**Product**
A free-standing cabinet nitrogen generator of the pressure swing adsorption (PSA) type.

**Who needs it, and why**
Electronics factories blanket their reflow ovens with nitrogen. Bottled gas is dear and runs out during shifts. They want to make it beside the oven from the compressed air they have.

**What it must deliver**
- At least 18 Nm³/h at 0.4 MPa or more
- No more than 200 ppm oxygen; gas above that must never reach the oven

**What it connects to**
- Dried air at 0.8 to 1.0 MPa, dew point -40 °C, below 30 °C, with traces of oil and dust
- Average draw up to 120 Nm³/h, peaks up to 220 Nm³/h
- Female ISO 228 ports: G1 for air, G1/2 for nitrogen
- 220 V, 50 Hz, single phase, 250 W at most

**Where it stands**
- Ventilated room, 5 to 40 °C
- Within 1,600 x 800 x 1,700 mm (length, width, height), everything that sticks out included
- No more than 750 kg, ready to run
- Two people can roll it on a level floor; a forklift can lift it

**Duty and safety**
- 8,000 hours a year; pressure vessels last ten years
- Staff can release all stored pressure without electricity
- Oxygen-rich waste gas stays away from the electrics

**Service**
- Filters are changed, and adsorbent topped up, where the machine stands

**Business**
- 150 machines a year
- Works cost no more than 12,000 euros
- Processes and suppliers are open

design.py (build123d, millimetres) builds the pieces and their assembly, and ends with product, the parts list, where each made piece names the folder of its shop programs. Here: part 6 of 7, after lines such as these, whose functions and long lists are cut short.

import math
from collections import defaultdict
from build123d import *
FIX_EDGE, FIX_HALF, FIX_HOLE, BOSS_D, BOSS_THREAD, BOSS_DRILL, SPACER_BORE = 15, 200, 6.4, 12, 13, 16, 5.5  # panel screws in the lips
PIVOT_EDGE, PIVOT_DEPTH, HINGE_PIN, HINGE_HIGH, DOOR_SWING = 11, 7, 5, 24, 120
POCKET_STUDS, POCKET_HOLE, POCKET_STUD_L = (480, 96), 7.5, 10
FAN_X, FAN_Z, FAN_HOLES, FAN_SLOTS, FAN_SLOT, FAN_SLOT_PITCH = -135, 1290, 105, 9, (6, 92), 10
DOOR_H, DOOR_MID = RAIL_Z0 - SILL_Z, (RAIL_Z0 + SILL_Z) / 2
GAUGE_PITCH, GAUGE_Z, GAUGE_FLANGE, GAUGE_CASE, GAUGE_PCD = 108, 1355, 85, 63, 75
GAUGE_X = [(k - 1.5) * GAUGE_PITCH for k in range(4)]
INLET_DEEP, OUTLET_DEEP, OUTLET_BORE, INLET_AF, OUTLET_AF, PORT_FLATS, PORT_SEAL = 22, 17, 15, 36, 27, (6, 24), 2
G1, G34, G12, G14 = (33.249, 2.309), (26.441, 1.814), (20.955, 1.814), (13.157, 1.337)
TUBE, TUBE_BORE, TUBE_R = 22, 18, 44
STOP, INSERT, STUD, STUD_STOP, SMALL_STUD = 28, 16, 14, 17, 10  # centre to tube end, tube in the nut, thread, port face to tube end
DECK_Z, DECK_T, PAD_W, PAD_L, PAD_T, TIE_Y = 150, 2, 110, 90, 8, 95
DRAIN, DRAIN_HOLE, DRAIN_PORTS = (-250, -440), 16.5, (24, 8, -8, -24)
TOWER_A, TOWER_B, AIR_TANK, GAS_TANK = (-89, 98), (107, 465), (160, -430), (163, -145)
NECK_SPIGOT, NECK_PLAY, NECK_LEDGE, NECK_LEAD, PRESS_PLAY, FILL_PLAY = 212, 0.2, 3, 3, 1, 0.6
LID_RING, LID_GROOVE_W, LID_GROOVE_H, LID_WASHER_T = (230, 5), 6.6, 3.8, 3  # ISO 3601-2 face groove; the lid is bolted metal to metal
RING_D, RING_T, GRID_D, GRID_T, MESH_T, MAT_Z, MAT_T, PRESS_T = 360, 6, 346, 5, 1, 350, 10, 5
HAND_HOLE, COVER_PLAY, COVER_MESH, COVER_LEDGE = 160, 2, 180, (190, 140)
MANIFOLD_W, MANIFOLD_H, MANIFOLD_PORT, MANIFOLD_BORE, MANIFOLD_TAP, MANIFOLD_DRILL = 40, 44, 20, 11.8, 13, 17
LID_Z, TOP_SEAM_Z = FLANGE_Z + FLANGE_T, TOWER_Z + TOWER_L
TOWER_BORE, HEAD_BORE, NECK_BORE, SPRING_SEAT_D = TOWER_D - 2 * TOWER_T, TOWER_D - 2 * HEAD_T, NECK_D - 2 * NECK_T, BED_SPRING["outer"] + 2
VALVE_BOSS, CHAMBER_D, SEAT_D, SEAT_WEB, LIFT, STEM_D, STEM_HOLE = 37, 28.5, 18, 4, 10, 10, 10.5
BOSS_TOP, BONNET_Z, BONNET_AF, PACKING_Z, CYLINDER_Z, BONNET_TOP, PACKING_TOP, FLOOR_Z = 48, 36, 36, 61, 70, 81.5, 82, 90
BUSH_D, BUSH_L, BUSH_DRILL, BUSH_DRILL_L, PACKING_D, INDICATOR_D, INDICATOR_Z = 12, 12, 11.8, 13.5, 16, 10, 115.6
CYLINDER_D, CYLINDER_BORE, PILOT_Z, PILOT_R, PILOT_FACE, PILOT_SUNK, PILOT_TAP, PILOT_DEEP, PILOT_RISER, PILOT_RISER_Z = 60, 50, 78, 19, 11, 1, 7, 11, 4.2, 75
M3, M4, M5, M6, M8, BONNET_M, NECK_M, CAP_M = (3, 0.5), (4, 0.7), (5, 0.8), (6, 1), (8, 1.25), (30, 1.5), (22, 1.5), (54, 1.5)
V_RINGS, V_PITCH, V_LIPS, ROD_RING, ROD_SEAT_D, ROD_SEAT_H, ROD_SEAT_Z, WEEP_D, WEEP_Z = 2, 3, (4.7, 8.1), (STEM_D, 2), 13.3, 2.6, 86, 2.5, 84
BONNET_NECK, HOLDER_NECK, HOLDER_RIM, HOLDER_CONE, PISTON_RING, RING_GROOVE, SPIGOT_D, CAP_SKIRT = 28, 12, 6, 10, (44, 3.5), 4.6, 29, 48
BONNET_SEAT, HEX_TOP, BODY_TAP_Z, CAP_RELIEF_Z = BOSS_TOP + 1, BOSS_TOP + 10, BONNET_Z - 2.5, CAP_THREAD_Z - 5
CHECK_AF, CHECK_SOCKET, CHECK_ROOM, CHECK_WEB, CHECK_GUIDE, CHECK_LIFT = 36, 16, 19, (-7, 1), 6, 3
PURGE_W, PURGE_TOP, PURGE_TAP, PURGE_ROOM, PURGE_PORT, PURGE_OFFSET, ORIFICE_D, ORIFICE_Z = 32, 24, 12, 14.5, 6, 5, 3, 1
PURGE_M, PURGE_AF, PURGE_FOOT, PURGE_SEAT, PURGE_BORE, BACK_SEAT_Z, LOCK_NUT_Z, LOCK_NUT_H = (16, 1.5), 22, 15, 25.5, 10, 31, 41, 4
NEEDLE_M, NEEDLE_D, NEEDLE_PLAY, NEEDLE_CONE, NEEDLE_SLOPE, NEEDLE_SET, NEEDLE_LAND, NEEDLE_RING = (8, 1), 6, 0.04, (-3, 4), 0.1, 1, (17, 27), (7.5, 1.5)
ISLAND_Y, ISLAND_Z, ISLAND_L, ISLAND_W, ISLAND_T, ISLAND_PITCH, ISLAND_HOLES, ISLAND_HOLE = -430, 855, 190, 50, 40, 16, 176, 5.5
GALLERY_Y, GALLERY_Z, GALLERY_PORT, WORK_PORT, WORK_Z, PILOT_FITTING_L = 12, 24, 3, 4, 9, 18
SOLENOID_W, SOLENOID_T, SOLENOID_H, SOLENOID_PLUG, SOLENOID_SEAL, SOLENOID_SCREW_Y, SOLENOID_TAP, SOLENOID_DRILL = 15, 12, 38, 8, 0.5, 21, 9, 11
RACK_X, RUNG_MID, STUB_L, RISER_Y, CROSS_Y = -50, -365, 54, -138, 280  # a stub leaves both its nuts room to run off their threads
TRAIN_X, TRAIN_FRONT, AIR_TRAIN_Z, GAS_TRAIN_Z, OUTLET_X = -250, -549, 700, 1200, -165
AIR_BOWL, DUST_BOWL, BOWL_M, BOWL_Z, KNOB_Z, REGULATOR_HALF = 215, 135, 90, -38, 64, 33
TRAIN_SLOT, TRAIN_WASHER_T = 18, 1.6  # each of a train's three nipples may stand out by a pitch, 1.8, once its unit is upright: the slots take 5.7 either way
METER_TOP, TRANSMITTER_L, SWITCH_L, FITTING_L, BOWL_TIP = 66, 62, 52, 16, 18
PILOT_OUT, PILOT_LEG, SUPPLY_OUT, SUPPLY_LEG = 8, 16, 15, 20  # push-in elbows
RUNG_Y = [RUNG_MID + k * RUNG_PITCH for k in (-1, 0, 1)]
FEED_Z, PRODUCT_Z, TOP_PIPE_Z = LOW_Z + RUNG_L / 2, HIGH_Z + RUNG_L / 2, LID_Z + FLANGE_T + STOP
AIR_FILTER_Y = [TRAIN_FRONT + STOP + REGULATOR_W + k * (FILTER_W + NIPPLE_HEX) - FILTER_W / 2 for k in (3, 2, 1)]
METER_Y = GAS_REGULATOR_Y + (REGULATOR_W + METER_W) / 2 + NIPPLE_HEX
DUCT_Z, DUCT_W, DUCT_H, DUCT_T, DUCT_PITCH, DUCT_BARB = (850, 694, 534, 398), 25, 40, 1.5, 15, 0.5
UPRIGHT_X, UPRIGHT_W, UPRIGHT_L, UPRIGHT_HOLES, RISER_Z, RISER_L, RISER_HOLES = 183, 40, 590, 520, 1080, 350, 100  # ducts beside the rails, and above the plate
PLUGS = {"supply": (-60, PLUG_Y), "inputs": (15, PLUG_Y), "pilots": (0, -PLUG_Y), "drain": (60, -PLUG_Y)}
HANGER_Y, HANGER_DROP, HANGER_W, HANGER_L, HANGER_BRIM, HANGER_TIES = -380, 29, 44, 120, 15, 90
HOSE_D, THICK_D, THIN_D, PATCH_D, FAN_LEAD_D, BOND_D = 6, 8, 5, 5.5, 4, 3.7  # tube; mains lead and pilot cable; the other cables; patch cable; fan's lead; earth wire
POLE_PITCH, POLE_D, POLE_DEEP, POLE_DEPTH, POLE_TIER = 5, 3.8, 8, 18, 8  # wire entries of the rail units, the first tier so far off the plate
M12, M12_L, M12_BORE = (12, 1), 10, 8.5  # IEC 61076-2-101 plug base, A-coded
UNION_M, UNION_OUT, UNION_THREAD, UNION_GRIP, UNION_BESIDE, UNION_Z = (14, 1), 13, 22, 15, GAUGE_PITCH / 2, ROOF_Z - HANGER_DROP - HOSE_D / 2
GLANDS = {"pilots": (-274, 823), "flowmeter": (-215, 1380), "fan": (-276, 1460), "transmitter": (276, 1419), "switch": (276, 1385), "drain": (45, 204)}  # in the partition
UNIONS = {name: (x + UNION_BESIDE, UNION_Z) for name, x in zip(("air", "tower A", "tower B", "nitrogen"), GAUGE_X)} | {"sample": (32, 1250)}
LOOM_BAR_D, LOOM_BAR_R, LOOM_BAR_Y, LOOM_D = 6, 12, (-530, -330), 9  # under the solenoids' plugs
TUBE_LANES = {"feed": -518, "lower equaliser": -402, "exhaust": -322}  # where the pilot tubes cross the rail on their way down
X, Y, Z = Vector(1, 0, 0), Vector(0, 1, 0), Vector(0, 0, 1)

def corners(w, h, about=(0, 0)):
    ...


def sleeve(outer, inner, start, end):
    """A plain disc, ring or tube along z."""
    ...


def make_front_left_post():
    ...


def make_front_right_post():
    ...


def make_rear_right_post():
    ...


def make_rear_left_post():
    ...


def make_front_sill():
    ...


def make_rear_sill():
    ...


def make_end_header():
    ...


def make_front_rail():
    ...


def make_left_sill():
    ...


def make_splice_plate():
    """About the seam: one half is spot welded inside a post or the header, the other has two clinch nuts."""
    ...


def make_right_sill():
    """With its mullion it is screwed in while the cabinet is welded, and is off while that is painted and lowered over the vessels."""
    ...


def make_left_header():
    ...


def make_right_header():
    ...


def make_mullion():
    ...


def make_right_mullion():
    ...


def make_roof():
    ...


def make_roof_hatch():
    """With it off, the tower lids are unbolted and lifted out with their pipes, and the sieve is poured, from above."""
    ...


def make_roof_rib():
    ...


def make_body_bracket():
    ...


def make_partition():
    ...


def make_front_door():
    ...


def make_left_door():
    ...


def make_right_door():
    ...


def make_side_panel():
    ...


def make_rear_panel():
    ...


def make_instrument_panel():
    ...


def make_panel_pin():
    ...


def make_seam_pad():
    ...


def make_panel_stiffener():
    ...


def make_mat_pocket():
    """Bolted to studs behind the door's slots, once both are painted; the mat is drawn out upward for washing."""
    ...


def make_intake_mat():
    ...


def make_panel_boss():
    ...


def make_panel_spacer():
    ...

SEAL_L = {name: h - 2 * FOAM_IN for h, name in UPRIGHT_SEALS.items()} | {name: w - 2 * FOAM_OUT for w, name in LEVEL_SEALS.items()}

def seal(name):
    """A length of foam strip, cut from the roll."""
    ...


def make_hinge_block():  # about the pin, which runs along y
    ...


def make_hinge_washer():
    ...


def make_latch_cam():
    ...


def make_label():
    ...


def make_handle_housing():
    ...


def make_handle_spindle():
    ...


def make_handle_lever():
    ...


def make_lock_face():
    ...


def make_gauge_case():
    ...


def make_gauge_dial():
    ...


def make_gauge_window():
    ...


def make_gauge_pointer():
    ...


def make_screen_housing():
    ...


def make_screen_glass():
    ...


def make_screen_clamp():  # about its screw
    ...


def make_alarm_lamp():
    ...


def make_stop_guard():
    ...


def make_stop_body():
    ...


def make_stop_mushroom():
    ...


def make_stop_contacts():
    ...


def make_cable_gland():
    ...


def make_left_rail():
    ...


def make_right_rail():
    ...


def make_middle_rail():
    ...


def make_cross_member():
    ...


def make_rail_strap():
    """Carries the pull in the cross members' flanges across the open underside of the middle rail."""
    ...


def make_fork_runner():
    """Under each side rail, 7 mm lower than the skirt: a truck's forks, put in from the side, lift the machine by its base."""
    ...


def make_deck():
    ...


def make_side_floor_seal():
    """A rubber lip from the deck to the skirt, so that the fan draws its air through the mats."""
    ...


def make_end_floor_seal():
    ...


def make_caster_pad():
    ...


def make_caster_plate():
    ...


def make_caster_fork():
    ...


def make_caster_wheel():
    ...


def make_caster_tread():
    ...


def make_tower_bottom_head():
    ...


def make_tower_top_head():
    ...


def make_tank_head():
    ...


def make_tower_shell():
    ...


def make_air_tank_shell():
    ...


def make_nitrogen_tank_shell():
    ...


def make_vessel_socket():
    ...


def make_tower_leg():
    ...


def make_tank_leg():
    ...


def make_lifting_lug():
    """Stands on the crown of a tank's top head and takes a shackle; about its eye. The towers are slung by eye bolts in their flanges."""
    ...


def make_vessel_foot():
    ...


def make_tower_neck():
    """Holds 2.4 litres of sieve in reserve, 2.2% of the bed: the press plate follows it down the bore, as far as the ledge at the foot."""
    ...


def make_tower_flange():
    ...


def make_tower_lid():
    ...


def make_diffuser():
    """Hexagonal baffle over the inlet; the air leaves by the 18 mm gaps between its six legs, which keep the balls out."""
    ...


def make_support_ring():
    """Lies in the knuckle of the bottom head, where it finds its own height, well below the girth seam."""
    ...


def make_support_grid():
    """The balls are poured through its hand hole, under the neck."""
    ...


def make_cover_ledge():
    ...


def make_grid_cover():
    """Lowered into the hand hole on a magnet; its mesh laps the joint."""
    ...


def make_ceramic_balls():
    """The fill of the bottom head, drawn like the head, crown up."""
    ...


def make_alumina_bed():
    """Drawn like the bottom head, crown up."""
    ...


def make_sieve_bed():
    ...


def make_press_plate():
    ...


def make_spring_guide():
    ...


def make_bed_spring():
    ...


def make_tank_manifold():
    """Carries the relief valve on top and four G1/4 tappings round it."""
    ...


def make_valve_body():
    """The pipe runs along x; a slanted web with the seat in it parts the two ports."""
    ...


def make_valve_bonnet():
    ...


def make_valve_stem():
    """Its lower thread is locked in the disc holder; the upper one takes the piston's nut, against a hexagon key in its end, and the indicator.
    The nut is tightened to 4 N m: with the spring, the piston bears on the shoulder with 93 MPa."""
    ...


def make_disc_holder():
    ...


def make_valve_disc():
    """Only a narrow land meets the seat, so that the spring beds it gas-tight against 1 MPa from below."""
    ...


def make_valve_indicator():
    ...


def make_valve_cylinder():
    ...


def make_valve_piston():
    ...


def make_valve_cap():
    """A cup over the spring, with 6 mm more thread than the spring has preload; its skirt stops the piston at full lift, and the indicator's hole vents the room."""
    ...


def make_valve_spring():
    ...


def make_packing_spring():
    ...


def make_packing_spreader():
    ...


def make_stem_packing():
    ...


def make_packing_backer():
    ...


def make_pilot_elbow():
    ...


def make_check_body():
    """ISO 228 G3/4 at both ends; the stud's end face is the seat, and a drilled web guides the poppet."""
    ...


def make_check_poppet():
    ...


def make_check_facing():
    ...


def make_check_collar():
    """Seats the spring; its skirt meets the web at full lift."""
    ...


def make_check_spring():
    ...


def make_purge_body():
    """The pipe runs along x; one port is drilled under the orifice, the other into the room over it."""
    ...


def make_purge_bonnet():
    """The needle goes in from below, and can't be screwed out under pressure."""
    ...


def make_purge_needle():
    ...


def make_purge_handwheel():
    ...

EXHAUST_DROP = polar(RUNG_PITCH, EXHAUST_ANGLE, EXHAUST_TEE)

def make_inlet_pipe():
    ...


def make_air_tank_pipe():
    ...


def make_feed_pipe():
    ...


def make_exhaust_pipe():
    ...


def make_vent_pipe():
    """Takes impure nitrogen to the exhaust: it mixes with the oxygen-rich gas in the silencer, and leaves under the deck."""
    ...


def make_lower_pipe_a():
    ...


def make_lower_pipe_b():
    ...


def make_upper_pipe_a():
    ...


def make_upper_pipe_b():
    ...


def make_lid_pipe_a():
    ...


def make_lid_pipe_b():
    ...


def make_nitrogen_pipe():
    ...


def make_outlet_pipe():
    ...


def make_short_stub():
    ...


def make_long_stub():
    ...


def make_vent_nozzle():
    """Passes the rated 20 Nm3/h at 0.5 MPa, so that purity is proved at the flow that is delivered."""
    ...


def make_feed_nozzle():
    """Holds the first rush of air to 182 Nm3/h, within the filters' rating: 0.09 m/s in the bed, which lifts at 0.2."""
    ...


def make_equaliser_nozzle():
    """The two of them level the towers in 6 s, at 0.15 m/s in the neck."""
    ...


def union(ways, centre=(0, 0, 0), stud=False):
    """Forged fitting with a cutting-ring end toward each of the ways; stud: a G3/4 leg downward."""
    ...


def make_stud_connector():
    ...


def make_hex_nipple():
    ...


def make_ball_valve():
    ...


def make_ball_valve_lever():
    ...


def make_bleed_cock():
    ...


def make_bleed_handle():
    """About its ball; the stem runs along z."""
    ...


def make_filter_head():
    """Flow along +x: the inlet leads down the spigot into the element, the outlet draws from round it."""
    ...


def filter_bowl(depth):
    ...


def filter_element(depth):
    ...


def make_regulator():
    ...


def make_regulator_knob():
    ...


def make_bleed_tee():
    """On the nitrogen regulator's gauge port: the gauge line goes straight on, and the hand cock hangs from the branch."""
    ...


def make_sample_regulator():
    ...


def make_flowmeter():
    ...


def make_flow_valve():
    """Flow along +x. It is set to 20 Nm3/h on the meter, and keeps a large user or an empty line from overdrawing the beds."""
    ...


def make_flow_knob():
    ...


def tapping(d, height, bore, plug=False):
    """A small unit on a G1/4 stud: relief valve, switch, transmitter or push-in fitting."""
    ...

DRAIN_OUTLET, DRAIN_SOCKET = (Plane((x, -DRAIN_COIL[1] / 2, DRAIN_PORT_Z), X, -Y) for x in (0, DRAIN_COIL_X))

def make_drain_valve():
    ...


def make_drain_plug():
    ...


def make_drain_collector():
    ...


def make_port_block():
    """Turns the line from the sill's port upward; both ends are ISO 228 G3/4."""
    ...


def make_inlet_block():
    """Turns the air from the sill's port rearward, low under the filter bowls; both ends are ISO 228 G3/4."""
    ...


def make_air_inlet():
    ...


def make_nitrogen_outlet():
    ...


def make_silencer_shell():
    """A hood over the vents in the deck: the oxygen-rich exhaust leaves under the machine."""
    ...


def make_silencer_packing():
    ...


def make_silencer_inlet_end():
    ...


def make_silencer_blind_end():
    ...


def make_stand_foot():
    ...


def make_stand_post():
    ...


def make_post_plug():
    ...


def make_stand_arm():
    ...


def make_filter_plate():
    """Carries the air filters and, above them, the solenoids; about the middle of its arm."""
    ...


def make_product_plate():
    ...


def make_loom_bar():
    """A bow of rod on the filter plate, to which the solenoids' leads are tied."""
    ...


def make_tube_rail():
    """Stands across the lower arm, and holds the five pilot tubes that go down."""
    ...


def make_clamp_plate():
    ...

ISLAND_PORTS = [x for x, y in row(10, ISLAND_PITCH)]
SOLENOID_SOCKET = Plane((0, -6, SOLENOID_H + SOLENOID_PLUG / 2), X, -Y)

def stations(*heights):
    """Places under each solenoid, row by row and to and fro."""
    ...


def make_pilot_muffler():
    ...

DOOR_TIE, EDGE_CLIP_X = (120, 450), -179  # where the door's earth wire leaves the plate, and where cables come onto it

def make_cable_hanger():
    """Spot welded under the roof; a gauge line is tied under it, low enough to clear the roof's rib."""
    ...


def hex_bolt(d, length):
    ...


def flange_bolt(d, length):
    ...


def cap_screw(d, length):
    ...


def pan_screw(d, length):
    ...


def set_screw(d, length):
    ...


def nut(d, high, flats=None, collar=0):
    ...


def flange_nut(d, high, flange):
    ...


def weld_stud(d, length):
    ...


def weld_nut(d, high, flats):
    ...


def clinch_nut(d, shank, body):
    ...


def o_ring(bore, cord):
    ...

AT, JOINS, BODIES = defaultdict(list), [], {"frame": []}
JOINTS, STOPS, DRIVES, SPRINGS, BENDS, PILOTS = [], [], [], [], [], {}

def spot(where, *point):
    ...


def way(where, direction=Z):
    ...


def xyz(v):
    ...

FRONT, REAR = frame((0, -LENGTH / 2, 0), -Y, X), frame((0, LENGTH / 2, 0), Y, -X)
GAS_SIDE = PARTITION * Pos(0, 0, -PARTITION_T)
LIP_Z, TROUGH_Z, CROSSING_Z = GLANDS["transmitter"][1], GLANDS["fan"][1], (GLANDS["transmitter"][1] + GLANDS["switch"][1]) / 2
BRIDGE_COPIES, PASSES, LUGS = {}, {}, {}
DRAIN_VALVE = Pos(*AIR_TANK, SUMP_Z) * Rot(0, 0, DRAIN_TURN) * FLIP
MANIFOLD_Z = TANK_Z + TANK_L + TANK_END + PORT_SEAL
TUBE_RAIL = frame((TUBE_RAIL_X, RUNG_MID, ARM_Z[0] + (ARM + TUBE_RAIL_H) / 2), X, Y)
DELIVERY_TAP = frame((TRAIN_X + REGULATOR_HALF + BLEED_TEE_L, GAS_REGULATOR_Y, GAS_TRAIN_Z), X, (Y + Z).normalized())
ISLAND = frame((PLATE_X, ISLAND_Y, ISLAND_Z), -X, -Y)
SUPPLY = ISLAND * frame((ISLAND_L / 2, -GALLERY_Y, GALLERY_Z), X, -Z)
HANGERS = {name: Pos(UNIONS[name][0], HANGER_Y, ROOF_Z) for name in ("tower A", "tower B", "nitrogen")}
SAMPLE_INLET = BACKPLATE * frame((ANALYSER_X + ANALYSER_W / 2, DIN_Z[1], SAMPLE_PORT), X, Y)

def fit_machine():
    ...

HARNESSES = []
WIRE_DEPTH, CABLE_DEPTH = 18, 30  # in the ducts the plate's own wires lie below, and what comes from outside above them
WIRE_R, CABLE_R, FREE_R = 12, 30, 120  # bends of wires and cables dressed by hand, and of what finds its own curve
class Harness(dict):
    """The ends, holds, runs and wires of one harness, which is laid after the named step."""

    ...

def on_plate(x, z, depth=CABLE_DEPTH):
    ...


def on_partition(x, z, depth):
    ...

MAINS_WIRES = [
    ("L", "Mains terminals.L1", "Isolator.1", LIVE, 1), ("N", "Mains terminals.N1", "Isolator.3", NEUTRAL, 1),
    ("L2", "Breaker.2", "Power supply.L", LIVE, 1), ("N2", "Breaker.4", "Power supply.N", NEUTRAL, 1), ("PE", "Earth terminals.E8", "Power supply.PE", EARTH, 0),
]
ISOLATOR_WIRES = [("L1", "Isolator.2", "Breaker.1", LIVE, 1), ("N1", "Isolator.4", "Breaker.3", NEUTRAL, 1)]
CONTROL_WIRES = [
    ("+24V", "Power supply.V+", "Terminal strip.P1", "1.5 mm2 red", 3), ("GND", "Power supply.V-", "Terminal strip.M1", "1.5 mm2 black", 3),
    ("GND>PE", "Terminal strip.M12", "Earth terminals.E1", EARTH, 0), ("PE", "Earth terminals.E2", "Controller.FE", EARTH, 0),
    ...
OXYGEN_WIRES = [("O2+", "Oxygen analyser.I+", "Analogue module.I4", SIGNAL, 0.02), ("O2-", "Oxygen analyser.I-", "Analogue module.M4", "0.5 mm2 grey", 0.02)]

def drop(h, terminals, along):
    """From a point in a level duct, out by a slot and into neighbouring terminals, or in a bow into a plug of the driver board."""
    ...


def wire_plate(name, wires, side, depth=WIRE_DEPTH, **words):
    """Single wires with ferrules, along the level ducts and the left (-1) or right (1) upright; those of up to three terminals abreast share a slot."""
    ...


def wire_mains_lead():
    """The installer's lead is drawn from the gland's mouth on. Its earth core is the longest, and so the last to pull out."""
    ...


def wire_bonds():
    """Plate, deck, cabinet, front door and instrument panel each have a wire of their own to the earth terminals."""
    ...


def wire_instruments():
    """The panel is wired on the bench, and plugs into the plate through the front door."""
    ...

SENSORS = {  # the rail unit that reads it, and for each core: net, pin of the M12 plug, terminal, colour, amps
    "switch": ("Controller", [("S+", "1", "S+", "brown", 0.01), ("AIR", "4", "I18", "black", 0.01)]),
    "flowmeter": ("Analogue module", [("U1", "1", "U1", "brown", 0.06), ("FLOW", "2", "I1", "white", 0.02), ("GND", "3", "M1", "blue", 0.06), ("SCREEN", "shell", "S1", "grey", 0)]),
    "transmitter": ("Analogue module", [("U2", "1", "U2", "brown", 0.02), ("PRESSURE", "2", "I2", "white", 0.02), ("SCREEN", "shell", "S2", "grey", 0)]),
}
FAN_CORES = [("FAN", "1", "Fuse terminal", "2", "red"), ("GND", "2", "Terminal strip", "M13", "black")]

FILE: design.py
def wire_field():
    """Four cables go up the riser as one bundle. Each is threaded through its gland, and then gets its plug: a screw-wired M12, or a housing over its crimps."""
    h, level, lane, bundle = Harness("Field cables", "Clip screw-1"), DUCT_Z[1], -UPRIGHT_X - 11, 2.4 * THIN_D
    crossing, (top,), foot = h.bridges("crossing", 2 * THIN_D), h.bridges("riser", bundle), h.edge_clip("riser", bundle)
    to_fan, fork = h.hold(on_plate(lane, level + 45), Z), h.hold(on_plate(-90, level), X)
    h.run(*crossing, (h.at[top].X, h.at[top].Y, CROSSING_Z), top, foot)
    h.run(foot, h.at[foot] - Z * 30, h.at[to_fan] + Z * 30, to_fan, on_plate(lane, level), fork, r=CABLE_R, dressed=True)
    angled = lambda name, centre, length: h.end(name, "M12 4", Vector(centre[0] + MANIFOLD_W / 2 + length + M12_L, centre[1], MANIFOLD_Z + MANIFOLD_PORT), X,
                                                on=f"Pressure {name}-1", exit=Z, fitted_in_place=True)
    plugs = {"switch": (angled("switch", AIR_TANK, SWITCH_L), [], crossing[0]),
             "flowmeter": (h.end("flowmeter", "M12 4", Vector(TRAIN_X, METER_Y, GAS_TRAIN_Z + METER_TOP + M12_L), Z, on="Flowmeter-1", fitted_in_place=True), h.bridges("flowmeter", THIN_D), top),
             "transmitter": (angled("transmitter", GAS_TANK, TRANSMITTER_L), h.bridges("transmitter", THIN_D), crossing[0])}
    for k, (name, (plug, ties, meeting)) in enumerate(plugs.items()):
        (reader, cores), holds = SENSORS[name], [*ties, h.gland(name)]
        h.run(plug, (h.at[plug].X, h.at[plug].Y, h.at[holds[0]].Z), *holds, on_partition(*GLANDS[name], 60), h.at[meeting] + (Z if meeting == top else X) * 28, meeting)
        corner, end = drop(h, [f"{reader}.{core[2]}" for core in cores], on_plate(0, level + (k - 1) * (THIN_D + 1)))
        strip = h.inline(f"{name} jacket", "strip", Vector(*corner) - X * 25, X)
        h.run(fork, strip, corner, end, r=WIRE_R, dressed=True)
        h.stripped("4x0.34 PUR cable" if name == "switch" else "4x0.34 screened PUR cable", THIN_D, plug, strip, 0.34,
                   [(net, pin, f"{end}.{pole}", colour, amps) for net, pin, pole, colour, amps in cores])
    (post, *ties, wall), gland, level = h.bridges("fan", THIN_D), h.gland("fan"), DOOR_MID - 19 * DUCT_PITCH  # the fan's runs in the left header, clear of the hatch
    pair = h.at[post] - Z * 80 - Y * 10
    plug, strip = h.end("fan", "Mini-Fit 2", pair, Z, row=X, mates="Fan lead.plug", fitted_in_place=True), h.inline("fan jacket", "strip", on_plate(-135, level, POLE_DEPTH), X)
    h.run(plug, post, (pair.X, h.at[post].Y, TROUGH_Z), h.at[ties[0]] + Y * 55, *ties, h.at[ties[-1]] - Y * 25, h.at[gland] + Y * 25, gland,
          on_partition(*GLANDS["fan"], 52), h.at[wall] + (-12, 0, 22), wall, h.at[wall] + (15, 0, -26), h.at[top] + Z * 30, top)
    h.run(to_fan, h.at[to_fan] - Z * 60, *(on_plate(lane - 3, z, 15) for z in (DOOR_MID, level)), strip, r=CABLE_R, dressed=True)
    cores = [(net, pin, f"{h.terminals(unit, pole)}.{pole}", colour, 0.21) for net, pin, unit, pole, colour in FAN_CORES]
    for end in (core[2].split(".")[0] for core in cores):
        h.run(strip, on_plate(h.at[end].X, level, POLE_DEPTH), end, r=WIRE_R, dressed=True)
    h.stripped("2x0.5 cable", THIN_D, plug, strip, 0.5, cores)
    h = Harness("Fan lead", "Fan nut-1")  # it hangs in a loop, so that the rear panel is lifted off before the plugs are parted
    (tie,), fan = h.bridges("fan lead", FAN_LEAD_D), h.end("fan", "lead", spot(REAR, -FAN_X, FAN_Z - 60, -18.5), -Z, on="Fan frame-1")
    plug = h.end("plug", "Mini-Fit 2", pair, -Z, row=X, mates="Field cables.fan", after="@rear panel")
    h.run(fan, tie, h.at[tie] - Z * 90, pair - Z * 210, plug)
    h.cable("2x0.25 cable", FAN_LEAD_D, plug, fan, *([net, pin, pin, colour, 0.21] for net, pin, unit, pole, colour in FAN_CORES))


VALVES = ["delivery", "vent", "product B", "product A", "exhaust A", "exhaust B", "upper equaliser", "lower equaliser", "feed A", "feed B"]  # by solenoid, from the rear
CORE_COLOURS = "white brown green yellow grey pink blue red black violet grey-pink red-blue".split()  # DIN 47100


def to_board(h, plug, level):
    """The jacket ends in the lowest duct; the plug is screwed to the cores once the cable is threaded."""
    way, strip = drop(h, [f"{plug}.1"], on_plate(0, level)), h.inline("jacket", "strip", on_plate(PLUGS[plug][0] - 30, level), X)
    h["ends"][way[-1]]["fitted_in_place"] = True
    h.run(strip, *way, r=WIRE_R, dressed=True)
    return strip, way[-1]


def wire_pilots():
    """One multicore: a core to each solenoid, and two for 24 V, each spliced to five leads."""
    h, (x, z), level = Harness("Pilot solenoids", "Clip screw-1"), GLANDS["pilots"], DUCT_Z[-1] + 4
    gland, ties, clip = h.gland("pilots"), h.bridges("pilots", THICK_D), h.clip("pilots")
    (near, board), far = to_board(h, "pilots", level), h.inline("fan-out", "strip", Vector(x, LOOM_BAR_Y[0] - 20, z), Y)
    h.run(near, on_plate(-UPRIGHT_X - 6, level), h.at[clip] + X * 15, clip, r=CABLE_R, dressed=True)
    h.run(clip, (x, h.at[clip].Y, level), h.at[ties[-1]] - Z * 22, *ties[::-1], h.at[ties[0]] + Z * 28, on_partition(x, z, 62), gland, far)
    trunk, places = [far], [ISLAND * Pos(u, 0, ISLAND_T + SOLENOID_SEAL) * SOLENOID_SOCKET.location for u in ISLAND_PORTS]
    splices = [h.inline(f"splice {k}", "splice", Vector(x, y, z), Y) for k, y in ((1, spot(places[5]).Y - 30), (2, LOOM_BAR_Y[0] - 3))]
    for k in range(10, 0, -2):
        tie = h.hold(Vector(x, spot(places[k - 1]).Y - 13, z), Y, tie="Loom bar-1")
        trunk += [splices[k // 10], tie] if k in (10, 6) else [tie]
        for n in (k, k - 1):
            plug = h.end(VALVES[n - 1], "JST XH 2", spot(places[n - 1]), -Z, on=f"Pilot solenoid-{n}", row=Y, keyed=f"marker sleeve Y{n}")
            h.run(tie, (x - 3, h.at[plug].Y, z), plug, r=WIRE_R)
            h.wire("+24V", f"{splices[n > 5]}.1", f"{plug}.1", "0.34 mm2 red", 0.09)
            h.wire(f"OUT{n}", f"{far}.{n + 1}", f"{plug}.2", f"0.34 mm2 {CORE_COLOURS[n]}", 0.09)
    h.run(*trunk, cover="spiral")
    cores = [(f"OUT{k}", 0.09) if 0 < k < 11 else ("+24V", 0.45) for k in range(12)]
    h.stripped("12x0.34 LiYY cable", THICK_D, far, near, 0.34, [(net, f"{k}", f"{board}.{k}", colour, amps) for k, ((net, amps), colour) in enumerate(zip(cores, CORE_COLOURS), 1)])
    for splice, k in zip(splices, (1, 12)):
        h.wire("+24V", f"{far}.{k}", f"{splice}.1", f"0.34 mm2 {CORE_COLOURS[k - 1]}", 0.45)


def wire_drain():
    h, (x, z), level, lane = Harness("Drain valve", "Clip screw-1"), GLANDS["drain"], DUCT_Z[-1] - 5, EDGE_CLIP_X
    socket = DRAIN_VALVE * DRAIN_SOCKET.offset(M12_L).location
    plug, gland, ties = h.end("plug", "M12 4", spot(socket), way(socket), on="Drain valve-1"), h.gland("drain"), h.bridges("drain", THIN_D)
    (strip, board), foot = to_board(h, "drain", level), h.edge_clip("drain", THIN_D)
    h.run(plug, spot(socket, 0, 0, (x - spot(socket).X) / way(socket).X), gland, on_partition(x, z, 52), h.at[ties[0]] + X * 26, *ties, (lane, h.at[foot].Y, z), foot)
    h.run(foot, h.at[foot] + Z * 20, on_plate(lane, level - 60), on_plate(lane, level), strip, r=CABLE_R, dressed=True)
    h.stripped("4x0.34 PUR cable", THIN_D, plug, strip, 0.34, [("+24V", "4", f"{board}.1", "black", 0.33), ("OUT11", "3", f"{board}.2", "blue", 0.33)])


# Tubes, PA12 6 x 4, in push-in fittings: blue for air, white for gauges and sample, black for condensate

MOUTHS = {"Push-in fitting": ((0, 0, FITTING_L), Z), "Pilot fitting": ((0, 0, PILOT_FITTING_L), Z), "Pilot elbow": ((PILOT_LEG, 0, PILOT_OUT), X),
          "Supply elbow": ((SUPPLY_LEG, 0, SUPPLY_OUT), X), "Air filter bowl": ((0, 0, BOWL_Z - AIR_BOWL - BOWL_TIP), -Z)}


class Hose(Harness):
    def fitting(self, piece, near):
        """The mouth of that copy of a fitting which is nearest to a point."""
        k, where = min(enumerate(AT[piece], 1), key=lambda copy: (spot(copy[1]) - Vector(*near)).length)
        mouth, out = MOUTHS[piece]
        return self.end(f"{piece} {k}", "fitting", spot(where, *mouth), way(where, out), on=f"{piece}-{k}")

    def union(self, name, side):
        """On the gas side (1) of the partition, or in front (-1)."""
        return self.end("union", "fitting", spot(GAS_SIDE, *UNIONS[name], -UNION_OUT if side > 0 else UNION_THREAD), Y * side, on=PASSES[name])

    def ahead(self, end, reach):
        return self.at[end] + Vector(*self["ends"][end]["out"]) * reach

    def on_pipe(self, copy, axis, side, along):
        return self.hold(Vector(*axis) + side * (TUBE + HOSE_D) / 2, along, tie=copy)

    def hanger(self, name, *ends):
        return [self.hold(spot(HANGERS[name], 0, s * HANGER_TIES / 2, -HANGER_DROP - HOSE_D / 2), Y, tie=f"Cable hanger-{list(HANGERS).index(name) + 1}") for s in ends]

    def lay(self, colour, *way):
        self.run(*way)
        self.cable(f"{colour} nylon hose 6x4", HOSE_D, way[0], way[-1])


def tube_pilots():
    """Laid on the open skid, before the cabinet comes down."""
    def ends(h, name):
        start, end = h.fitting("Pilot fitting", spot(ISLAND, ISLAND_PORTS[VALVES.index(name)], ISLAND_W / 2, WORK_Z)), h.fitting("Pilot elbow", PILOTS[name][0])
        h.cable("blue nylon hose 6x4", HOSE_D, start, end)
        return start, end

    for lane, y in TUBE_LANES.items():  # over the filter plate and down the rail; those of two like valves are tied together
        h, names = Hose(f"Pilot air, {lane}", "Manifold screw-1"), [name for name in VALVES if name.startswith(lane)]
        tie = fork = h.hold(spot(TUBE_RAIL, y - RUNG_MID, 0, -len(names) * HOSE_D / 2), Z, tie="Tube rail-1")
        if names[1:]:
            fork = h.hold(Vector(h.at[tie].X, PILOTS[names[0]][0].Y - HOSE_D, 675), Z)
            h.run(tie, h.at[tie] - Z * 30 - X, h.at[fork] + Z * 30, fork, cover="ties")
        for name in names:
            start, end = ends(h, name)
            h.run(start, h.ahead(start, 40), (h.at[tie].X, y, h.ahead(start, 40).Z), tie)
            h.run(fork, h.ahead(end, 52), end)
    for name, rise, reach in (("delivery", 80, 90), ("product A", 62, 45), ("upper equaliser", 25, 50)):
        h = Hose(f"Pilot air, {name}", "Manifold screw-1")
        start, end = ends(h, name)
        h.run(start, h.ahead(start, rise), h.ahead(end, reach), end)
    h = Hose("Pilot air, vent and product B", "Manifold screw-1")
    low, high = (h.hold(Vector(*EXHAUST_DROP, z) - X * (TUBE + count * HOSE_D) / 2, Z, tie="Vent pipe-1") for z, count in ((1120, 2), (1230, 1)))
    for name in ("vent", "product B"):
        start, end = ends(h, name)
        onward = [high, h.at[high] + Z * 30, h.ahead(end, 60)] if name == "vent" else [h.at[low] + Z * 40, h.ahead(end, 70)]
        h.run(start, h.ahead(start, 50), h.at[low] - Z * 130 - X * 15, low, *onward, end)
    h = Hose("Pilot supply", "Manifold screw-1")
    start, end = h.fitting("Push-in fitting", (AIR_TANK[0], AIR_TANK[1] - MANIFOLD_W, MANIFOLD_Z)), h.fitting("Supply elbow", spot(SUPPLY))
    ties = [h.on_pipe(f"Long stub-{k}", (RACK_X, RUNG_Y[0], PRODUCT_Z + s * 100), X, Z) for k, s in ((3, 1), (2, -1))]
    h.lay("blue", start, h.ahead(start, 55), (h.at[ties[0]].X, RUNG_Y[0] - 45, h.at[start].Z), h.at[ties[0]] + Z * 25, *ties, h.at[ties[1]] - Z * 30, h.ahead(end, 170), end)


def tube_gauges():
    """On the gas side to the unions; in front, a loop to each gauge lets the panel be drawn forward."""
    last = f"Union nut-{len(UNIONS)}"
    h = Hose("Air gauge line", last)
    start, (tie,), end = h.fitting("Push-in fitting", (AIR_TANK[0] - MANIFOLD_W, AIR_TANK[1], MANIFOLD_Z)), h.bridges("air", HOSE_D), h.union("air", 1)
    h.lay("white", start, h.ahead(start, 40), (h.at[tie].X, h.at[tie].Y, h.at[start].Z), tie, h.at[tie] + Z * 70, h.ahead(end, 70), end)
    for name, (x, y), along in (("A", TOWER_A, (-30,)), ("B", TOWER_B, (335, 185, 35))):
        h = Hose(f"Tower {name} gauge line", last)
        start, end, hanger = h.fitting("Push-in fitting", (x, y, LID_Z)), h.union(f"tower {name}", 1), h.hanger(f"tower {name}", 1, -1)
        ties = [h.on_pipe(f"Lid pipe {name}-1", (x, v, TOP_PIPE_Z), Z, Y) for v in along]
        h.lay("white", start, h.ahead(start, 40), h.at[ties[0]] + Y * 25, *ties, *([(x, RISER_Y, UNION_Z + 8)] if name == "B" else []), *hanger, end)
    h = Hose("Nitrogen gauge line", last)
    start, (tie,), (hanger,), end = h.fitting("Supply elbow", spot(DELIVERY_TAP)), h.bridges("nitrogen", HOSE_D), h.hanger("nitrogen", -1), h.union("nitrogen", 1)
    h.lay("white", start, h.ahead(start, 42), h.at[tie] - X * 160, tie, h.at[tie] + X * 60, h.at[hanger] + Y * 77 - Z * 6, hanger, end)
    for name, x in zip(UNIONS, GAUGE_X):
        h = Hose(f"Loop of {name} gauge", "Riser duct lid-1")
        start, end = h.union(name, -1), h.fitting("Supply elbow", spot(FRONT, x, GAUGE_Z))
        h.lay("white", start, h.ahead(start, 38), h.ahead(end, 45) + (60, 15, 0), h.ahead(end, 45), end)
    h = Hose("Sample line", last)
    start, (tie,), end = h.fitting("Push-in fitting", (*GAS_TANK, MANIFOLD_Z)), h.bridges("sample", HOSE_D), h.union("sample", 1)
    h.lay("white", start, h.ahead(start, 45), (42, -270, h.at[tie].Z), h.at[tie] + Y * 35, tie, h.at[tie] - Y * 50, h.ahead(end, 50), end)
    h = Hose("Analyser line", "Riser duct lid-1")
    start, ties, end = h.union("sample", -1), h.bridges("analyser", HOSE_D), h.fitting("Pilot elbow", spot(SAMPLE_INLET))
    h.lay("white", start, h.ahead(start, 38), h.at[ties[0]] + Z * 60, *ties, h.at[ties[1]] - Z * 30, *((h.at[ties[1]].X, h.at[end].Y, z) for z in (845, 720)), h.ahead(end, 35), end)


def tube_drains():
    collector = lambda h, k: h.end("collector", "fitting", Vector(DRAIN[0], DRAIN[1] + DRAIN_PORTS[k], DECK_Z + 22), Z, on="Drain collector-1")
    for k, y in enumerate(AIR_FILTER_Y):  # not tied: they are pulled to take the bowls off
        h = Hose(f"Filter drain {k + 1}", "Silencer bolt-4")
        start, end = h.fitting("Air filter bowl", (TRAIN_X, y, AIR_TRAIN_Z)), collector(h, k)
        h.lay("black", start, h.ahead(start, 85 - 20 * k), h.ahead(end, 70 + 20 * k), end)
    h = Hose("Tank drain", "Silencer bolt-4")
    start, ties, end = h.fitting("Push-in fitting", spot(DRAIN_VALVE)), h.bridges("tank drain", HOSE_D), collector(h, -1)
    turn = h.at[ties[-1]] - X * 42
    h.lay("black", start, h.ahead(start, 30), h.at[ties[0]] + X * 75, *ties, turn, turn + Y * 25 + Z * 65, h.ahead(end, 51), end)


def lay_harnesses():
    wire_plate("Mains", MAINS_WIRES, 1)
    wire_plate("Isolator links", ISOLATOR_WIRES, 1)
    wire_plate("Control", CONTROL_WIRES, -1)
    wire_plate("Oxygen signal", OXYGEN_WIRES, -1, CABLE_DEPTH, cover="twisted")
    for lay in (wire_mains_lead, wire_bonds, wire_instruments, wire_field, wire_pilots, wire_drain, tube_pilots, tube_gauges, tube_drains):
        lay()
    return HARNESSES


# ---------------------------------------------------------------- materials and bought units

GALVANISED, BRASS, POM, PTFE, ACRYLIC, NBR, SPRING_STEEL = "galvanised steel DX51D", "brass C360", "acetal (POM)", "PTFE", "acrylic", "rubber NBR", "spring steel"
STEEL, DC01, P355, INOX, ALU = "mild steel S235", "steel DC01", "pressure vessel steel P355", "stainless steel 304", "aluminium 6061-T6"
GREY, BASE_PAINT, VESSEL_PAINT, FILTER_PAINT, HAND_RED = "#c4c5c1 paint", "dark grey paint", "#9aa7b4 paint", "#2f6fb0 paint", "#b3202a paint"
CASTER = "swivel castor 75 mm with side brake, polyurethane tread, 250 kg"
HANDLE, SATIN = "locking swing handle 160 mm, quarter turn", "#b9babc paint"
GAUGE = "panel pressure gauge 63 mm with front flange, 0 to 1.6 MPa"
SCREEN = "touch screen 7 inch with four clamps, 24 V 6 W"
STOP_BUTTON = "emergency stop button 22 mm, latching, twist to release"
BALL_VALVE = "ball valve DN20 with lever and 22L cutting-ring ends"
BLEED_COCK, FLOW_VALVE = "mini ball valve G1/4 with wing handle", "needle valve G3/4 with locking knob, Kv 0.8, eight turns"
REGULATOR = "pressure regulator G3/4 with locking knob and G1/4 gauge port, 0.05 to 1 MPa"
FAN = "fan 120 x 25 with motor, 24 V 5 W"
STRIP, STRIP_GRAMS = "self-adhesive EPDM foam strip 7 x 10", 8.5  # a metre


def male(size, start, end, outside=True):
    """A thread (diameter, pitch) between two points, or two heights on the piece's z axis."""
    start, end = ([0, 0, p] if isinstance(p, (int, float)) else xyz(p) for p in (start, end))
    return {"male": outside, "d": size[0], "pitch": size[1], "from": start, "to": end}


def female(size, start, end):
    return male(size, start, end, False)


def line_ports(width):
    return [female(G34, X * s * width / 2, X * s * (width / 2 - STUD - 1)) for s in (-1, 1)]


def island_threads():
    return [*(female(G14, (x, y, GALLERY_Z), (x - math.copysign(MANIFOLD_TAP, x), y, GALLERY_Z)) for x, y in corners(ISLAND_L, 2 * GALLERY_Y)),
            *(female(M5, (x, ISLAND_W / 2, WORK_Z), (x, ISLAND_W / 2 - PILOT_TAP, WORK_Z)) for x in ISLAND_PORTS),
            *(female(M3, (*p, ISLAND_T), (*p, ISLAND_T - SOLENOID_TAP)) for p in stations(-SOLENOID_SCREW_Y, SOLENOID_SCREW_Y))]


STUD_THREAD, SMALL_THREAD = male(G34, 0, -STUD), male(G14, 0, -SMALL_STUD)


def made(folder, material, finish, *threads):
    return {"folder": folder, "material": material, "finish": finish} | ({"threads": threads} if threads else {})


def bought(name, finish, material, grams, *threads):
    return {"bought": name, "finish": finish, "material": material, "grams": grams} | ({"threads": threads} if threads else {})


def locking_bolt(size, length, grams):
    return bought(f"serrated hexagon flange bolt DIN 6921 M{size[0]} x {length}", "zinc steel", "steel", grams, male(size, 0, -length))


def foam_strip(name):
    return bought(f"{STRIP}, cut to {SEAL_L[name]} mm", "black rubber", "foam", round(STRIP_GRAMS * SEAL_L[name] / 1000))


def gas(medium, start, end, *valves):
    """A passage that is open with these valves lifted, and shut by the first."""
    return {"of": medium, "bar": 8, "in": start, "out": end, "open": {name: CHECK_LIFT if name == "check" else LIFT for name in valves}, "shut": {valves[0]: 0}}


def copies(name, piece):
    return [where * piece for where in AT[name]]


if __name__ == "__main__":
    order = fit_machine()
    assembly = Compound(children=[
        *copies("Left rail", make_left_rail()),  # Left rail
        *copies("Right rail", make_right_rail()),  # Right rail
        *copies("Middle rail", make_middle_rail()),  # Middle rail
        *copies("Cross member", make_cross_member()),  # Cross member
        *copies("Rail strap", make_rail_strap()),  # Rail strap
        *copies("Fork runner", make_fork_runner()),  # Fork runner
        *copies("Deck", make_deck()),  # Deck
        *copies("Side floor seal", make_side_floor_seal()),  # Side floor seal
        *copies("End floor seal", make_end_floor_seal()),  # End floor seal
        *copies("Caster pad", make_caster_pad()),  # Caster pad
        *copies("Weld nut M10", weld_nut(10, 8, 17)),  # Weld nut M10
        *copies("Weld nut M8", weld_nut(8, 6.5, 14)),  # Weld nut M8
        *copies("Caster plate", make_caster_plate()),  # Caster plate
        *copies("Caster fork", make_caster_fork()),  # Caster fork
        *copies("Caster wheel", make_caster_wheel()),  # Caster wheel
        *copies("Caster tread", make_caster_tread()),  # Caster tread
        *copies("Caster bolt", flange_bolt(8, 12)),  # Caster bolt
        *copies("Front left post", make_front_left_post()),  # Front left post
        *copies("Front right post", make_front_right_post()),  # Front right post
        *copies("Rear left post", make_rear_left_post()),  # Rear left post
        *copies("Rear right post", make_rear_right_post()),  # Rear right post
        *copies("Front sill", make_front_sill()),  # Front sill
        *copies("Rear sill", make_rear_sill()),  # Rear sill
        *copies("Left sill", make_left_sill()),  # Left sill
        *copies("Right sill", make_right_sill()),  # Right sill
        *copies("Front rail", make_front_rail()),  # Front rail
        *copies("End header", make_end_header()),  # End header
        *copies("Left header", make_left_header()),  # Left header
        *copies("Right header", make_right_header()),  # Right header
        *copies("Mullion", make_mullion()),  # Mullion
        *copies("Right mullion", make_right_mullion()),  # Right mullion
        *copies("Splice plate", make_splice_plate()),  # Splice plate
        *copies("Splice nut", clinch_nut(5, FIX_HOLE, 8.7)),  # Splice nut
        *copies("Splice screw", pan_screw(5, 10)),  # Splice screw
        *copies("Roof", make_roof()),  # Roof
        *copies("Roof rib", make_roof_rib()),  # Roof rib
        *copies("Roof hatch", make_roof_hatch()),  # Roof hatch
        *copies("Hatch nut", clinch_nut(5, FIX_HOLE, 8.7)),  # Hatch nut
        *copies("Hatch screw", pan_screw(5, 10)),  # Hatch screw
        *copies("Cable hanger", make_cable_hanger()),  # Cable hanger
        *copies("Partition", make_partition()),  # Partition
        *copies("Body bracket", make_body_bracket()),  # Body bracket
        *copies("Body bolt", flange_bolt(8, 20)),  # Body bolt
        *copies("Front door", make_front_door()),  # Front door
        *copies("Left door", make_left_door()),  # Left door
        *copies("Right door", make_right_door()),  # Right door
        *copies("Side panel", make_side_panel()),  # Side panel
        *copies("Rear panel", make_rear_panel()),  # Rear panel
        *copies("Instrument panel", make_instrument_panel()),  # Instrument panel
        *copies("Panel pin", make_panel_pin()),  # Panel pin
        *copies("Seam pad", make_seam_pad()),  # Seam pad
        *copies("Panel stiffener", make_panel_stiffener()),  # Panel stiffener
        *copies("Mat pocket", make_mat_pocket()),  # Mat pocket
        *copies("Pocket stud", weld_stud(M5[0], POCKET_STUD_L)),  # Pocket stud
        *copies("Pocket nut", flange_nut(M5[0], 5, 11.8)),  # Pocket nut
        *copies("Intake mat", make_intake_mat()),  # Intake mat
        *copies("Panel boss", make_panel_boss()),  # Panel boss
        *copies("Panel spacer", make_panel_spacer()),  # Panel spacer
        *copies("Panel screw", flange_bolt(5, 10)),  # Panel screw
        *copies("Rear screw", pan_screw(5, 30)),  # Rear screw
        *copies("Rear nut", clinch_nut(5, FIX_HOLE, 8.7)),  # Rear nut
        *copies("Front seal", seal("Front seal")),  # Front seal
        *copies("Instrument seal", seal("Instrument seal")),  # Instrument seal
        *copies("Tall seal", seal("Tall seal")),  # Tall seal
        *copies("End seal", seal("End seal")),  # End seal
        *copies("Side seal", seal("Side seal")),  # Side seal
        *copies("Hinge block", make_hinge_block()),  # Hinge block
        *copies("Hinge washer", make_hinge_washer()),  # Hinge washer
        *copies("Hinge pin", sleeve(HINGE_PIN, 0, 0, 40)),  # Hinge pin
        *copies("Hinge set screw", set_screw(4, 6)),  # Hinge set screw
        *copies("Handle housing", make_handle_housing()),  # Handle housing
        *copies("Handle spindle", make_handle_spindle()),  # Handle spindle
        *copies("Handle lever", make_handle_lever()),  # Handle lever
        *copies("Lock face", make_lock_face()),  # Lock face
        *copies("Handle screw", pan_screw(4, 6)),  # Handle screw
        *copies("Latch cam", make_latch_cam()),  # Latch cam
        *copies("Cam washer", sleeve(15, 5.3, 0, 1.2)),  # Cam washer
        *copies("Label", make_label()),  # Label
        *copies("Gauge case", make_gauge_case()),  # Gauge case
        *copies("Gauge dial", make_gauge_dial()),  # Gauge dial
        *copies("Gauge window", make_gauge_window()),  # Gauge window
        *copies("Gauge pointer", make_gauge_pointer()),  # Gauge pointer
        *copies("Gauge screw", pan_screw(3, 8)),  # Gauge screw
        *copies("Gauge nut", nut(3, 2.4)),  # Gauge nut
        *copies("Screen housing", make_screen_housing()),  # Screen housing
        *copies("Screen glass", make_screen_glass()),  # Screen glass
        *copies("Screen clamp", make_screen_clamp()),  # Screen clamp
        *copies("Alarm lamp", make_alarm_lamp()),  # Alarm lamp
        *copies("Stop guard", make_stop_guard()),  # Stop guard
        *copies("Stop body", make_stop_body()),  # Stop body
        *copies("Stop mushroom", make_stop_mushroom()),  # Stop mushroom
        *copies("Stop contacts", make_stop_contacts()),  # Stop contacts
        *copies("Button nut", nut(22, 6, 28)),  # Button nut
        *copies("Cable gland", make_cable_gland()),  # Cable gland
        *copies("Gland nut", nut(16, 5, 22)),  # Gland nut
        *copies("Port seal", sleeve(32, 27, 0, PORT_SEAL)),  # Port seal
        *copies("Air inlet", make_air_inlet()),  # Air inlet
        *copies("Nitrogen outlet", make_nitrogen_outlet()),  # Nitrogen outlet
        *copies("Tower shell", make_tower_shell()),  # Tower shell
        *copies("Tower bottom head", make_tower_bottom_head()),  # Tower bottom head
        *copies("Tower top head", make_tower_top_head()),  # Tower top head
        *copies("Tower neck", make_tower_neck()),  # Tower neck
        *copies("Tower flange", make_tower_flange()),  # Tower flange
        *copies("Tower lid", make_tower_lid()),  # Tower lid
        *copies("Lid ring", o_ring(*LID_RING)),  # Lid ring
        *copies("Lid bolt", hex_bolt(16, 150)),  # Lid bolt
        *copies("Lid washer", sleeve(30, 17, 0, LID_WASHER_T)),  # Lid washer
        *copies("Lifting lug", make_lifting_lug()),  # Lifting lug
        *copies("Tower leg", make_tower_leg()),  # Tower leg
        *copies("Diffuser", make_diffuser()),  # Diffuser
        *copies("Ceramic balls", make_ceramic_balls()),  # Ceramic balls
        *copies("Support ring", make_support_ring()),  # Support ring

        *copies("Support grid", make_support_grid()),  # Support grid
        *copies("Lower mesh", sleeve(GRID_D, HAND_HOLE, 0, MESH_T)),  # Lower mesh
        *copies("Cover ledge", make_cover_ledge()),  # Cover ledge
        *copies("Grid cover", make_grid_cover()),  # Grid cover
        *copies("Cover mesh", sleeve(COVER_MESH, 0, 0, MESH_T)),  # Cover mesh
        *copies("Alumina bed", make_alumina_bed()),  # Alumina bed
        *copies("Lower mat", sleeve(HEAD_BORE - FILL_PLAY, 0, 0, MAT_T)),  # Lower mat
        *copies("Sieve bed", make_sieve_bed()),  # Sieve bed
        *copies("Upper mat", sleeve(NECK_BORE - FILL_PLAY, 0, 0, MAT_T)),  # Upper mat
        *copies("Upper mesh", sleeve(NECK_BORE - FILL_PLAY, 0, 0, MESH_T)),  # Upper mesh
        *copies("Press plate", make_press_plate()),  # Press plate
        *copies("Spring guide", make_spring_guide()),  # Spring guide
        *copies("Bed spring", make_bed_spring()),  # Bed spring
        *copies("Air tank shell", make_air_tank_shell()),  # Air tank shell
        *copies("Nitrogen tank shell", make_nitrogen_tank_shell()),  # Nitrogen tank shell
        *copies("Tank head", make_tank_head()),  # Tank head
        *copies("Tank leg", make_tank_leg()),  # Tank leg
        *copies("Tank manifold", make_tank_manifold()),  # Tank manifold
        *copies("Vessel socket", make_vessel_socket()),  # Vessel socket
        *copies("Vessel foot", make_vessel_foot()),  # Vessel foot
        *copies("Vessel washer", sleeve(20, 10.5, 0, 2)),  # Vessel washer
        *copies("Vessel bolt", hex_bolt(10, 25)),  # Vessel bolt
        *copies("Relief valve", tapping(20, 56, 7)),  # Relief valve
        *copies("Pressure transmitter", tapping(22, TRANSMITTER_L, 3, plug=True)),  # Pressure transmitter
        *copies("Pressure switch", tapping(27, SWITCH_L, 3, plug=True)),  # Pressure switch
        *copies("Push-in fitting", tapping(13, FITTING_L, 6)),  # Push-in fitting
        *copies("Drain valve", make_drain_valve()),  # Drain valve
        *copies("Drain plug", make_drain_plug()),  # Drain plug
        *copies("Bleed cock", make_bleed_cock()),  # Bleed cock
        *copies("Bleed handle", make_bleed_handle()),  # Bleed handle
        *copies("Bleed muffler", make_pilot_muffler()),  # Bleed muffler
        *copies("Bleed tee", make_bleed_tee()),  # Bleed tee
        *copies("Sample regulator", make_sample_regulator()),  # Sample regulator
        *copies("Drain collector", make_drain_collector()),  # Drain collector
        *copies("Valve body", make_valve_body()),  # Valve body
        *copies("Valve bonnet", make_valve_bonnet()),  # Valve bonnet
        *copies("Valve stem", make_valve_stem()),  # Valve stem
        *copies("Disc holder", make_disc_holder()),  # Disc holder
        *copies("Valve disc", make_valve_disc()),  # Valve disc
        *copies("Valve cylinder", make_valve_cylinder()),  # Valve cylinder
        *copies("Valve piston", make_valve_piston()),  # Valve piston
        *copies("Valve cap", make_valve_cap()),  # Valve cap
        *copies("Valve indicator", make_valve_indicator()),  # Valve indicator
        *copies("Valve spring", make_valve_spring()),  # Valve spring
        *copies("Bonnet seal", sleeve(BONNET_AF, BONNET_M[0] + 0.2, 0, BONNET_SEAT - BOSS_TOP)),  # Bonnet seal
        *copies("Stem bush", sleeve(BUSH_D + 0.03, STEM_D + 0.06, 0, BUSH_L)),  # Stem bush
        *copies("Packing spring", make_packing_spring()),  # Packing spring
        *copies("Packing spreader", make_packing_spreader()),  # Packing spreader
        *copies("Stem packing", make_stem_packing()),  # Stem packing
        *copies("Packing backer", make_packing_backer()),  # Packing backer
        *copies("Rod ring", o_ring(*ROD_RING)),  # Rod ring
        *copies("Stem ring", o_ring(6, 1.5)),  # Stem ring
        *copies("Piston ring", o_ring(*PISTON_RING)),  # Piston ring
        *copies("Disc washer", sleeve(10, 5.3, 0, 1)),  # Disc washer
        *copies("Disc nut", nut(5, 4.7, collar=1.5)),  # Disc nut
        *copies("Piston washer", sleeve(12, 6.4, 0, 1.6)),  # Piston washer
        *copies("Piston nut", nut(6, 5.2, collar=1.8)),  # Piston nut
        *copies("Pilot elbow", make_pilot_elbow()),  # Pilot elbow
        *copies("Inlet pipe", make_inlet_pipe()),  # Inlet pipe
        *copies("Air tank pipe", make_air_tank_pipe()),  # Air tank pipe
        *copies("Feed pipe", make_feed_pipe()),  # Feed pipe
        *copies("Exhaust pipe", make_exhaust_pipe()),  # Exhaust pipe
        *copies("Vent pipe", make_vent_pipe()),  # Vent pipe
        *copies("Lower pipe A", make_lower_pipe_a()),  # Lower pipe A
        *copies("Lower pipe B", make_lower_pipe_b()),  # Lower pipe B
        *copies("Upper pipe A", make_upper_pipe_a()),  # Upper pipe A
        *copies("Upper pipe B", make_upper_pipe_b()),  # Upper pipe B
        *copies("Lid pipe A", make_lid_pipe_a()),  # Lid pipe A
        *copies("Lid pipe B", make_lid_pipe_b()),  # Lid pipe B
        *copies("Nitrogen pipe", make_nitrogen_pipe()),  # Nitrogen pipe
        *copies("Outlet pipe", make_outlet_pipe()),  # Outlet pipe
        *copies("Short stub", make_short_stub()),  # Short stub
        *copies("Long stub", make_long_stub()),  # Long stub
        *copies("Vent nozzle", make_vent_nozzle()),  # Vent nozzle
        *copies("Feed nozzle", make_feed_nozzle()),  # Feed nozzle
        *copies("Equaliser nozzle", make_equaliser_nozzle()),  # Equaliser nozzle
        *copies("Union tee", union([X, -X, Z])),  # Union tee
        *copies("Union elbow", union([X, Z])),  # Union elbow
        *copies("Stud elbow", union([X], (0, 0, STOP), stud=True)),  # Stud elbow
        *copies("Stud connector", make_stud_connector()),  # Stud connector
        *copies("Hex nipple", make_hex_nipple()),  # Hex nipple
        *copies("Check body", make_check_body()),  # Check body
        *copies("Check poppet", make_check_poppet()),  # Check poppet
        *copies("Check facing", make_check_facing()),  # Check facing
        *copies("Check collar", make_check_collar()),  # Check collar
        *copies("Check spring", make_check_spring()),  # Check spring
        *copies("Check screw", pan_screw(3, 8)),  # Check screw
        *copies("Purge body", make_purge_body()),  # Purge body
        *copies("Purge seal", sleeve(20, PURGE_M[0] + 0.2, 0, PURGE_SEAT - PURGE_TOP)),  # Purge seal
        *copies("Purge bonnet", make_purge_bonnet()),  # Purge bonnet
        *copies("Purge needle", make_purge_needle()),  # Purge needle
        *copies("Needle ring", o_ring(*NEEDLE_RING)),  # Needle ring
        *copies("Purge lock nut", nut(8, LOCK_NUT_H)),  # Purge lock nut
        *copies("Purge handwheel", make_purge_handwheel()),  # Purge handwheel
        *copies("Handwheel screw", set_screw(4, 6)),  # Handwheel screw
        *copies("Ball valve", make_ball_valve()),  # Ball valve
        *copies("Ball valve lever", make_ball_valve_lever()),  # Ball valve lever
        *copies("Filter head", make_filter_head()),  # Filter head
        *copies("Air filter bowl", filter_bowl(AIR_BOWL)),  # Air filter bowl
        *copies("Dust filter bowl", filter_bowl(DUST_BOWL)),  # Dust filter bowl
        *copies("Air filter element", filter_element(AIR_BOWL)),  # Air filter element
        *copies("Oil filter element", filter_element(AIR_BOWL)),  # Oil filter element
        *copies("Carbon filter element", filter_element(AIR_BOWL)),  # Carbon filter element
        *copies("Dust filter element", filter_element(DUST_BOWL)),  # Dust filter element
        *copies("Filter washer", sleeve(12, 6.4, 0, TRAIN_WASHER_T)),  # Filter washer
        *copies("Filter screw", hex_bolt(6, 16)),  # Filter screw
        *copies("Regulator", make_regulator()),  # Regulator
        *copies("Regulator knob", make_regulator_knob()),  # Regulator knob
        *copies("Flowmeter", make_flowmeter()),  # Flowmeter
        *copies("Flow valve", make_flow_valve()),  # Flow valve
        *copies("Flow knob", make_flow_knob()),  # Flow knob
        *copies("Port block", make_port_block()),  # Port block
        *copies("Block screw", cap_screw(8, 90)),  # Block screw
        *copies("Inlet block", make_inlet_block()),  # Inlet block
        *copies("Inlet screw", cap_screw(8, 70)),  # Inlet screw
        *copies("Silencer shell", make_silencer_shell()),  # Silencer shell
        *copies("Silencer inlet end", make_silencer_inlet_end()),  # Silencer inlet end
        *copies("Silencer blind end", make_silencer_blind_end()),  # Silencer blind end
        *copies("Silencer packing", make_silencer_packing()),  # Silencer packing
        *copies("Silencer bolt", flange_bolt(8, 16)),  # Silencer bolt
        *copies("Stand foot", make_stand_foot()),  # Stand foot
        *copies("Stand post", make_stand_post()),  # Stand post
        *copies("Post plug", make_post_plug()),  # Post plug
        *copies("Stand arm", make_stand_arm()),  # Stand arm
        *copies("Filter plate", make_filter_plate()),  # Filter plate
        *copies("Product plate", make_product_plate()),  # Product plate
        *copies("Loom bar", make_loom_bar()),  # Loom bar
        *copies("Tube rail", make_tube_rail()),  # Tube rail
        *copies("Clamp plate", make_clamp_plate()),  # Clamp plate
        *copies("Stand bolt", hex_bolt(8, 25)),  # Stand bolt
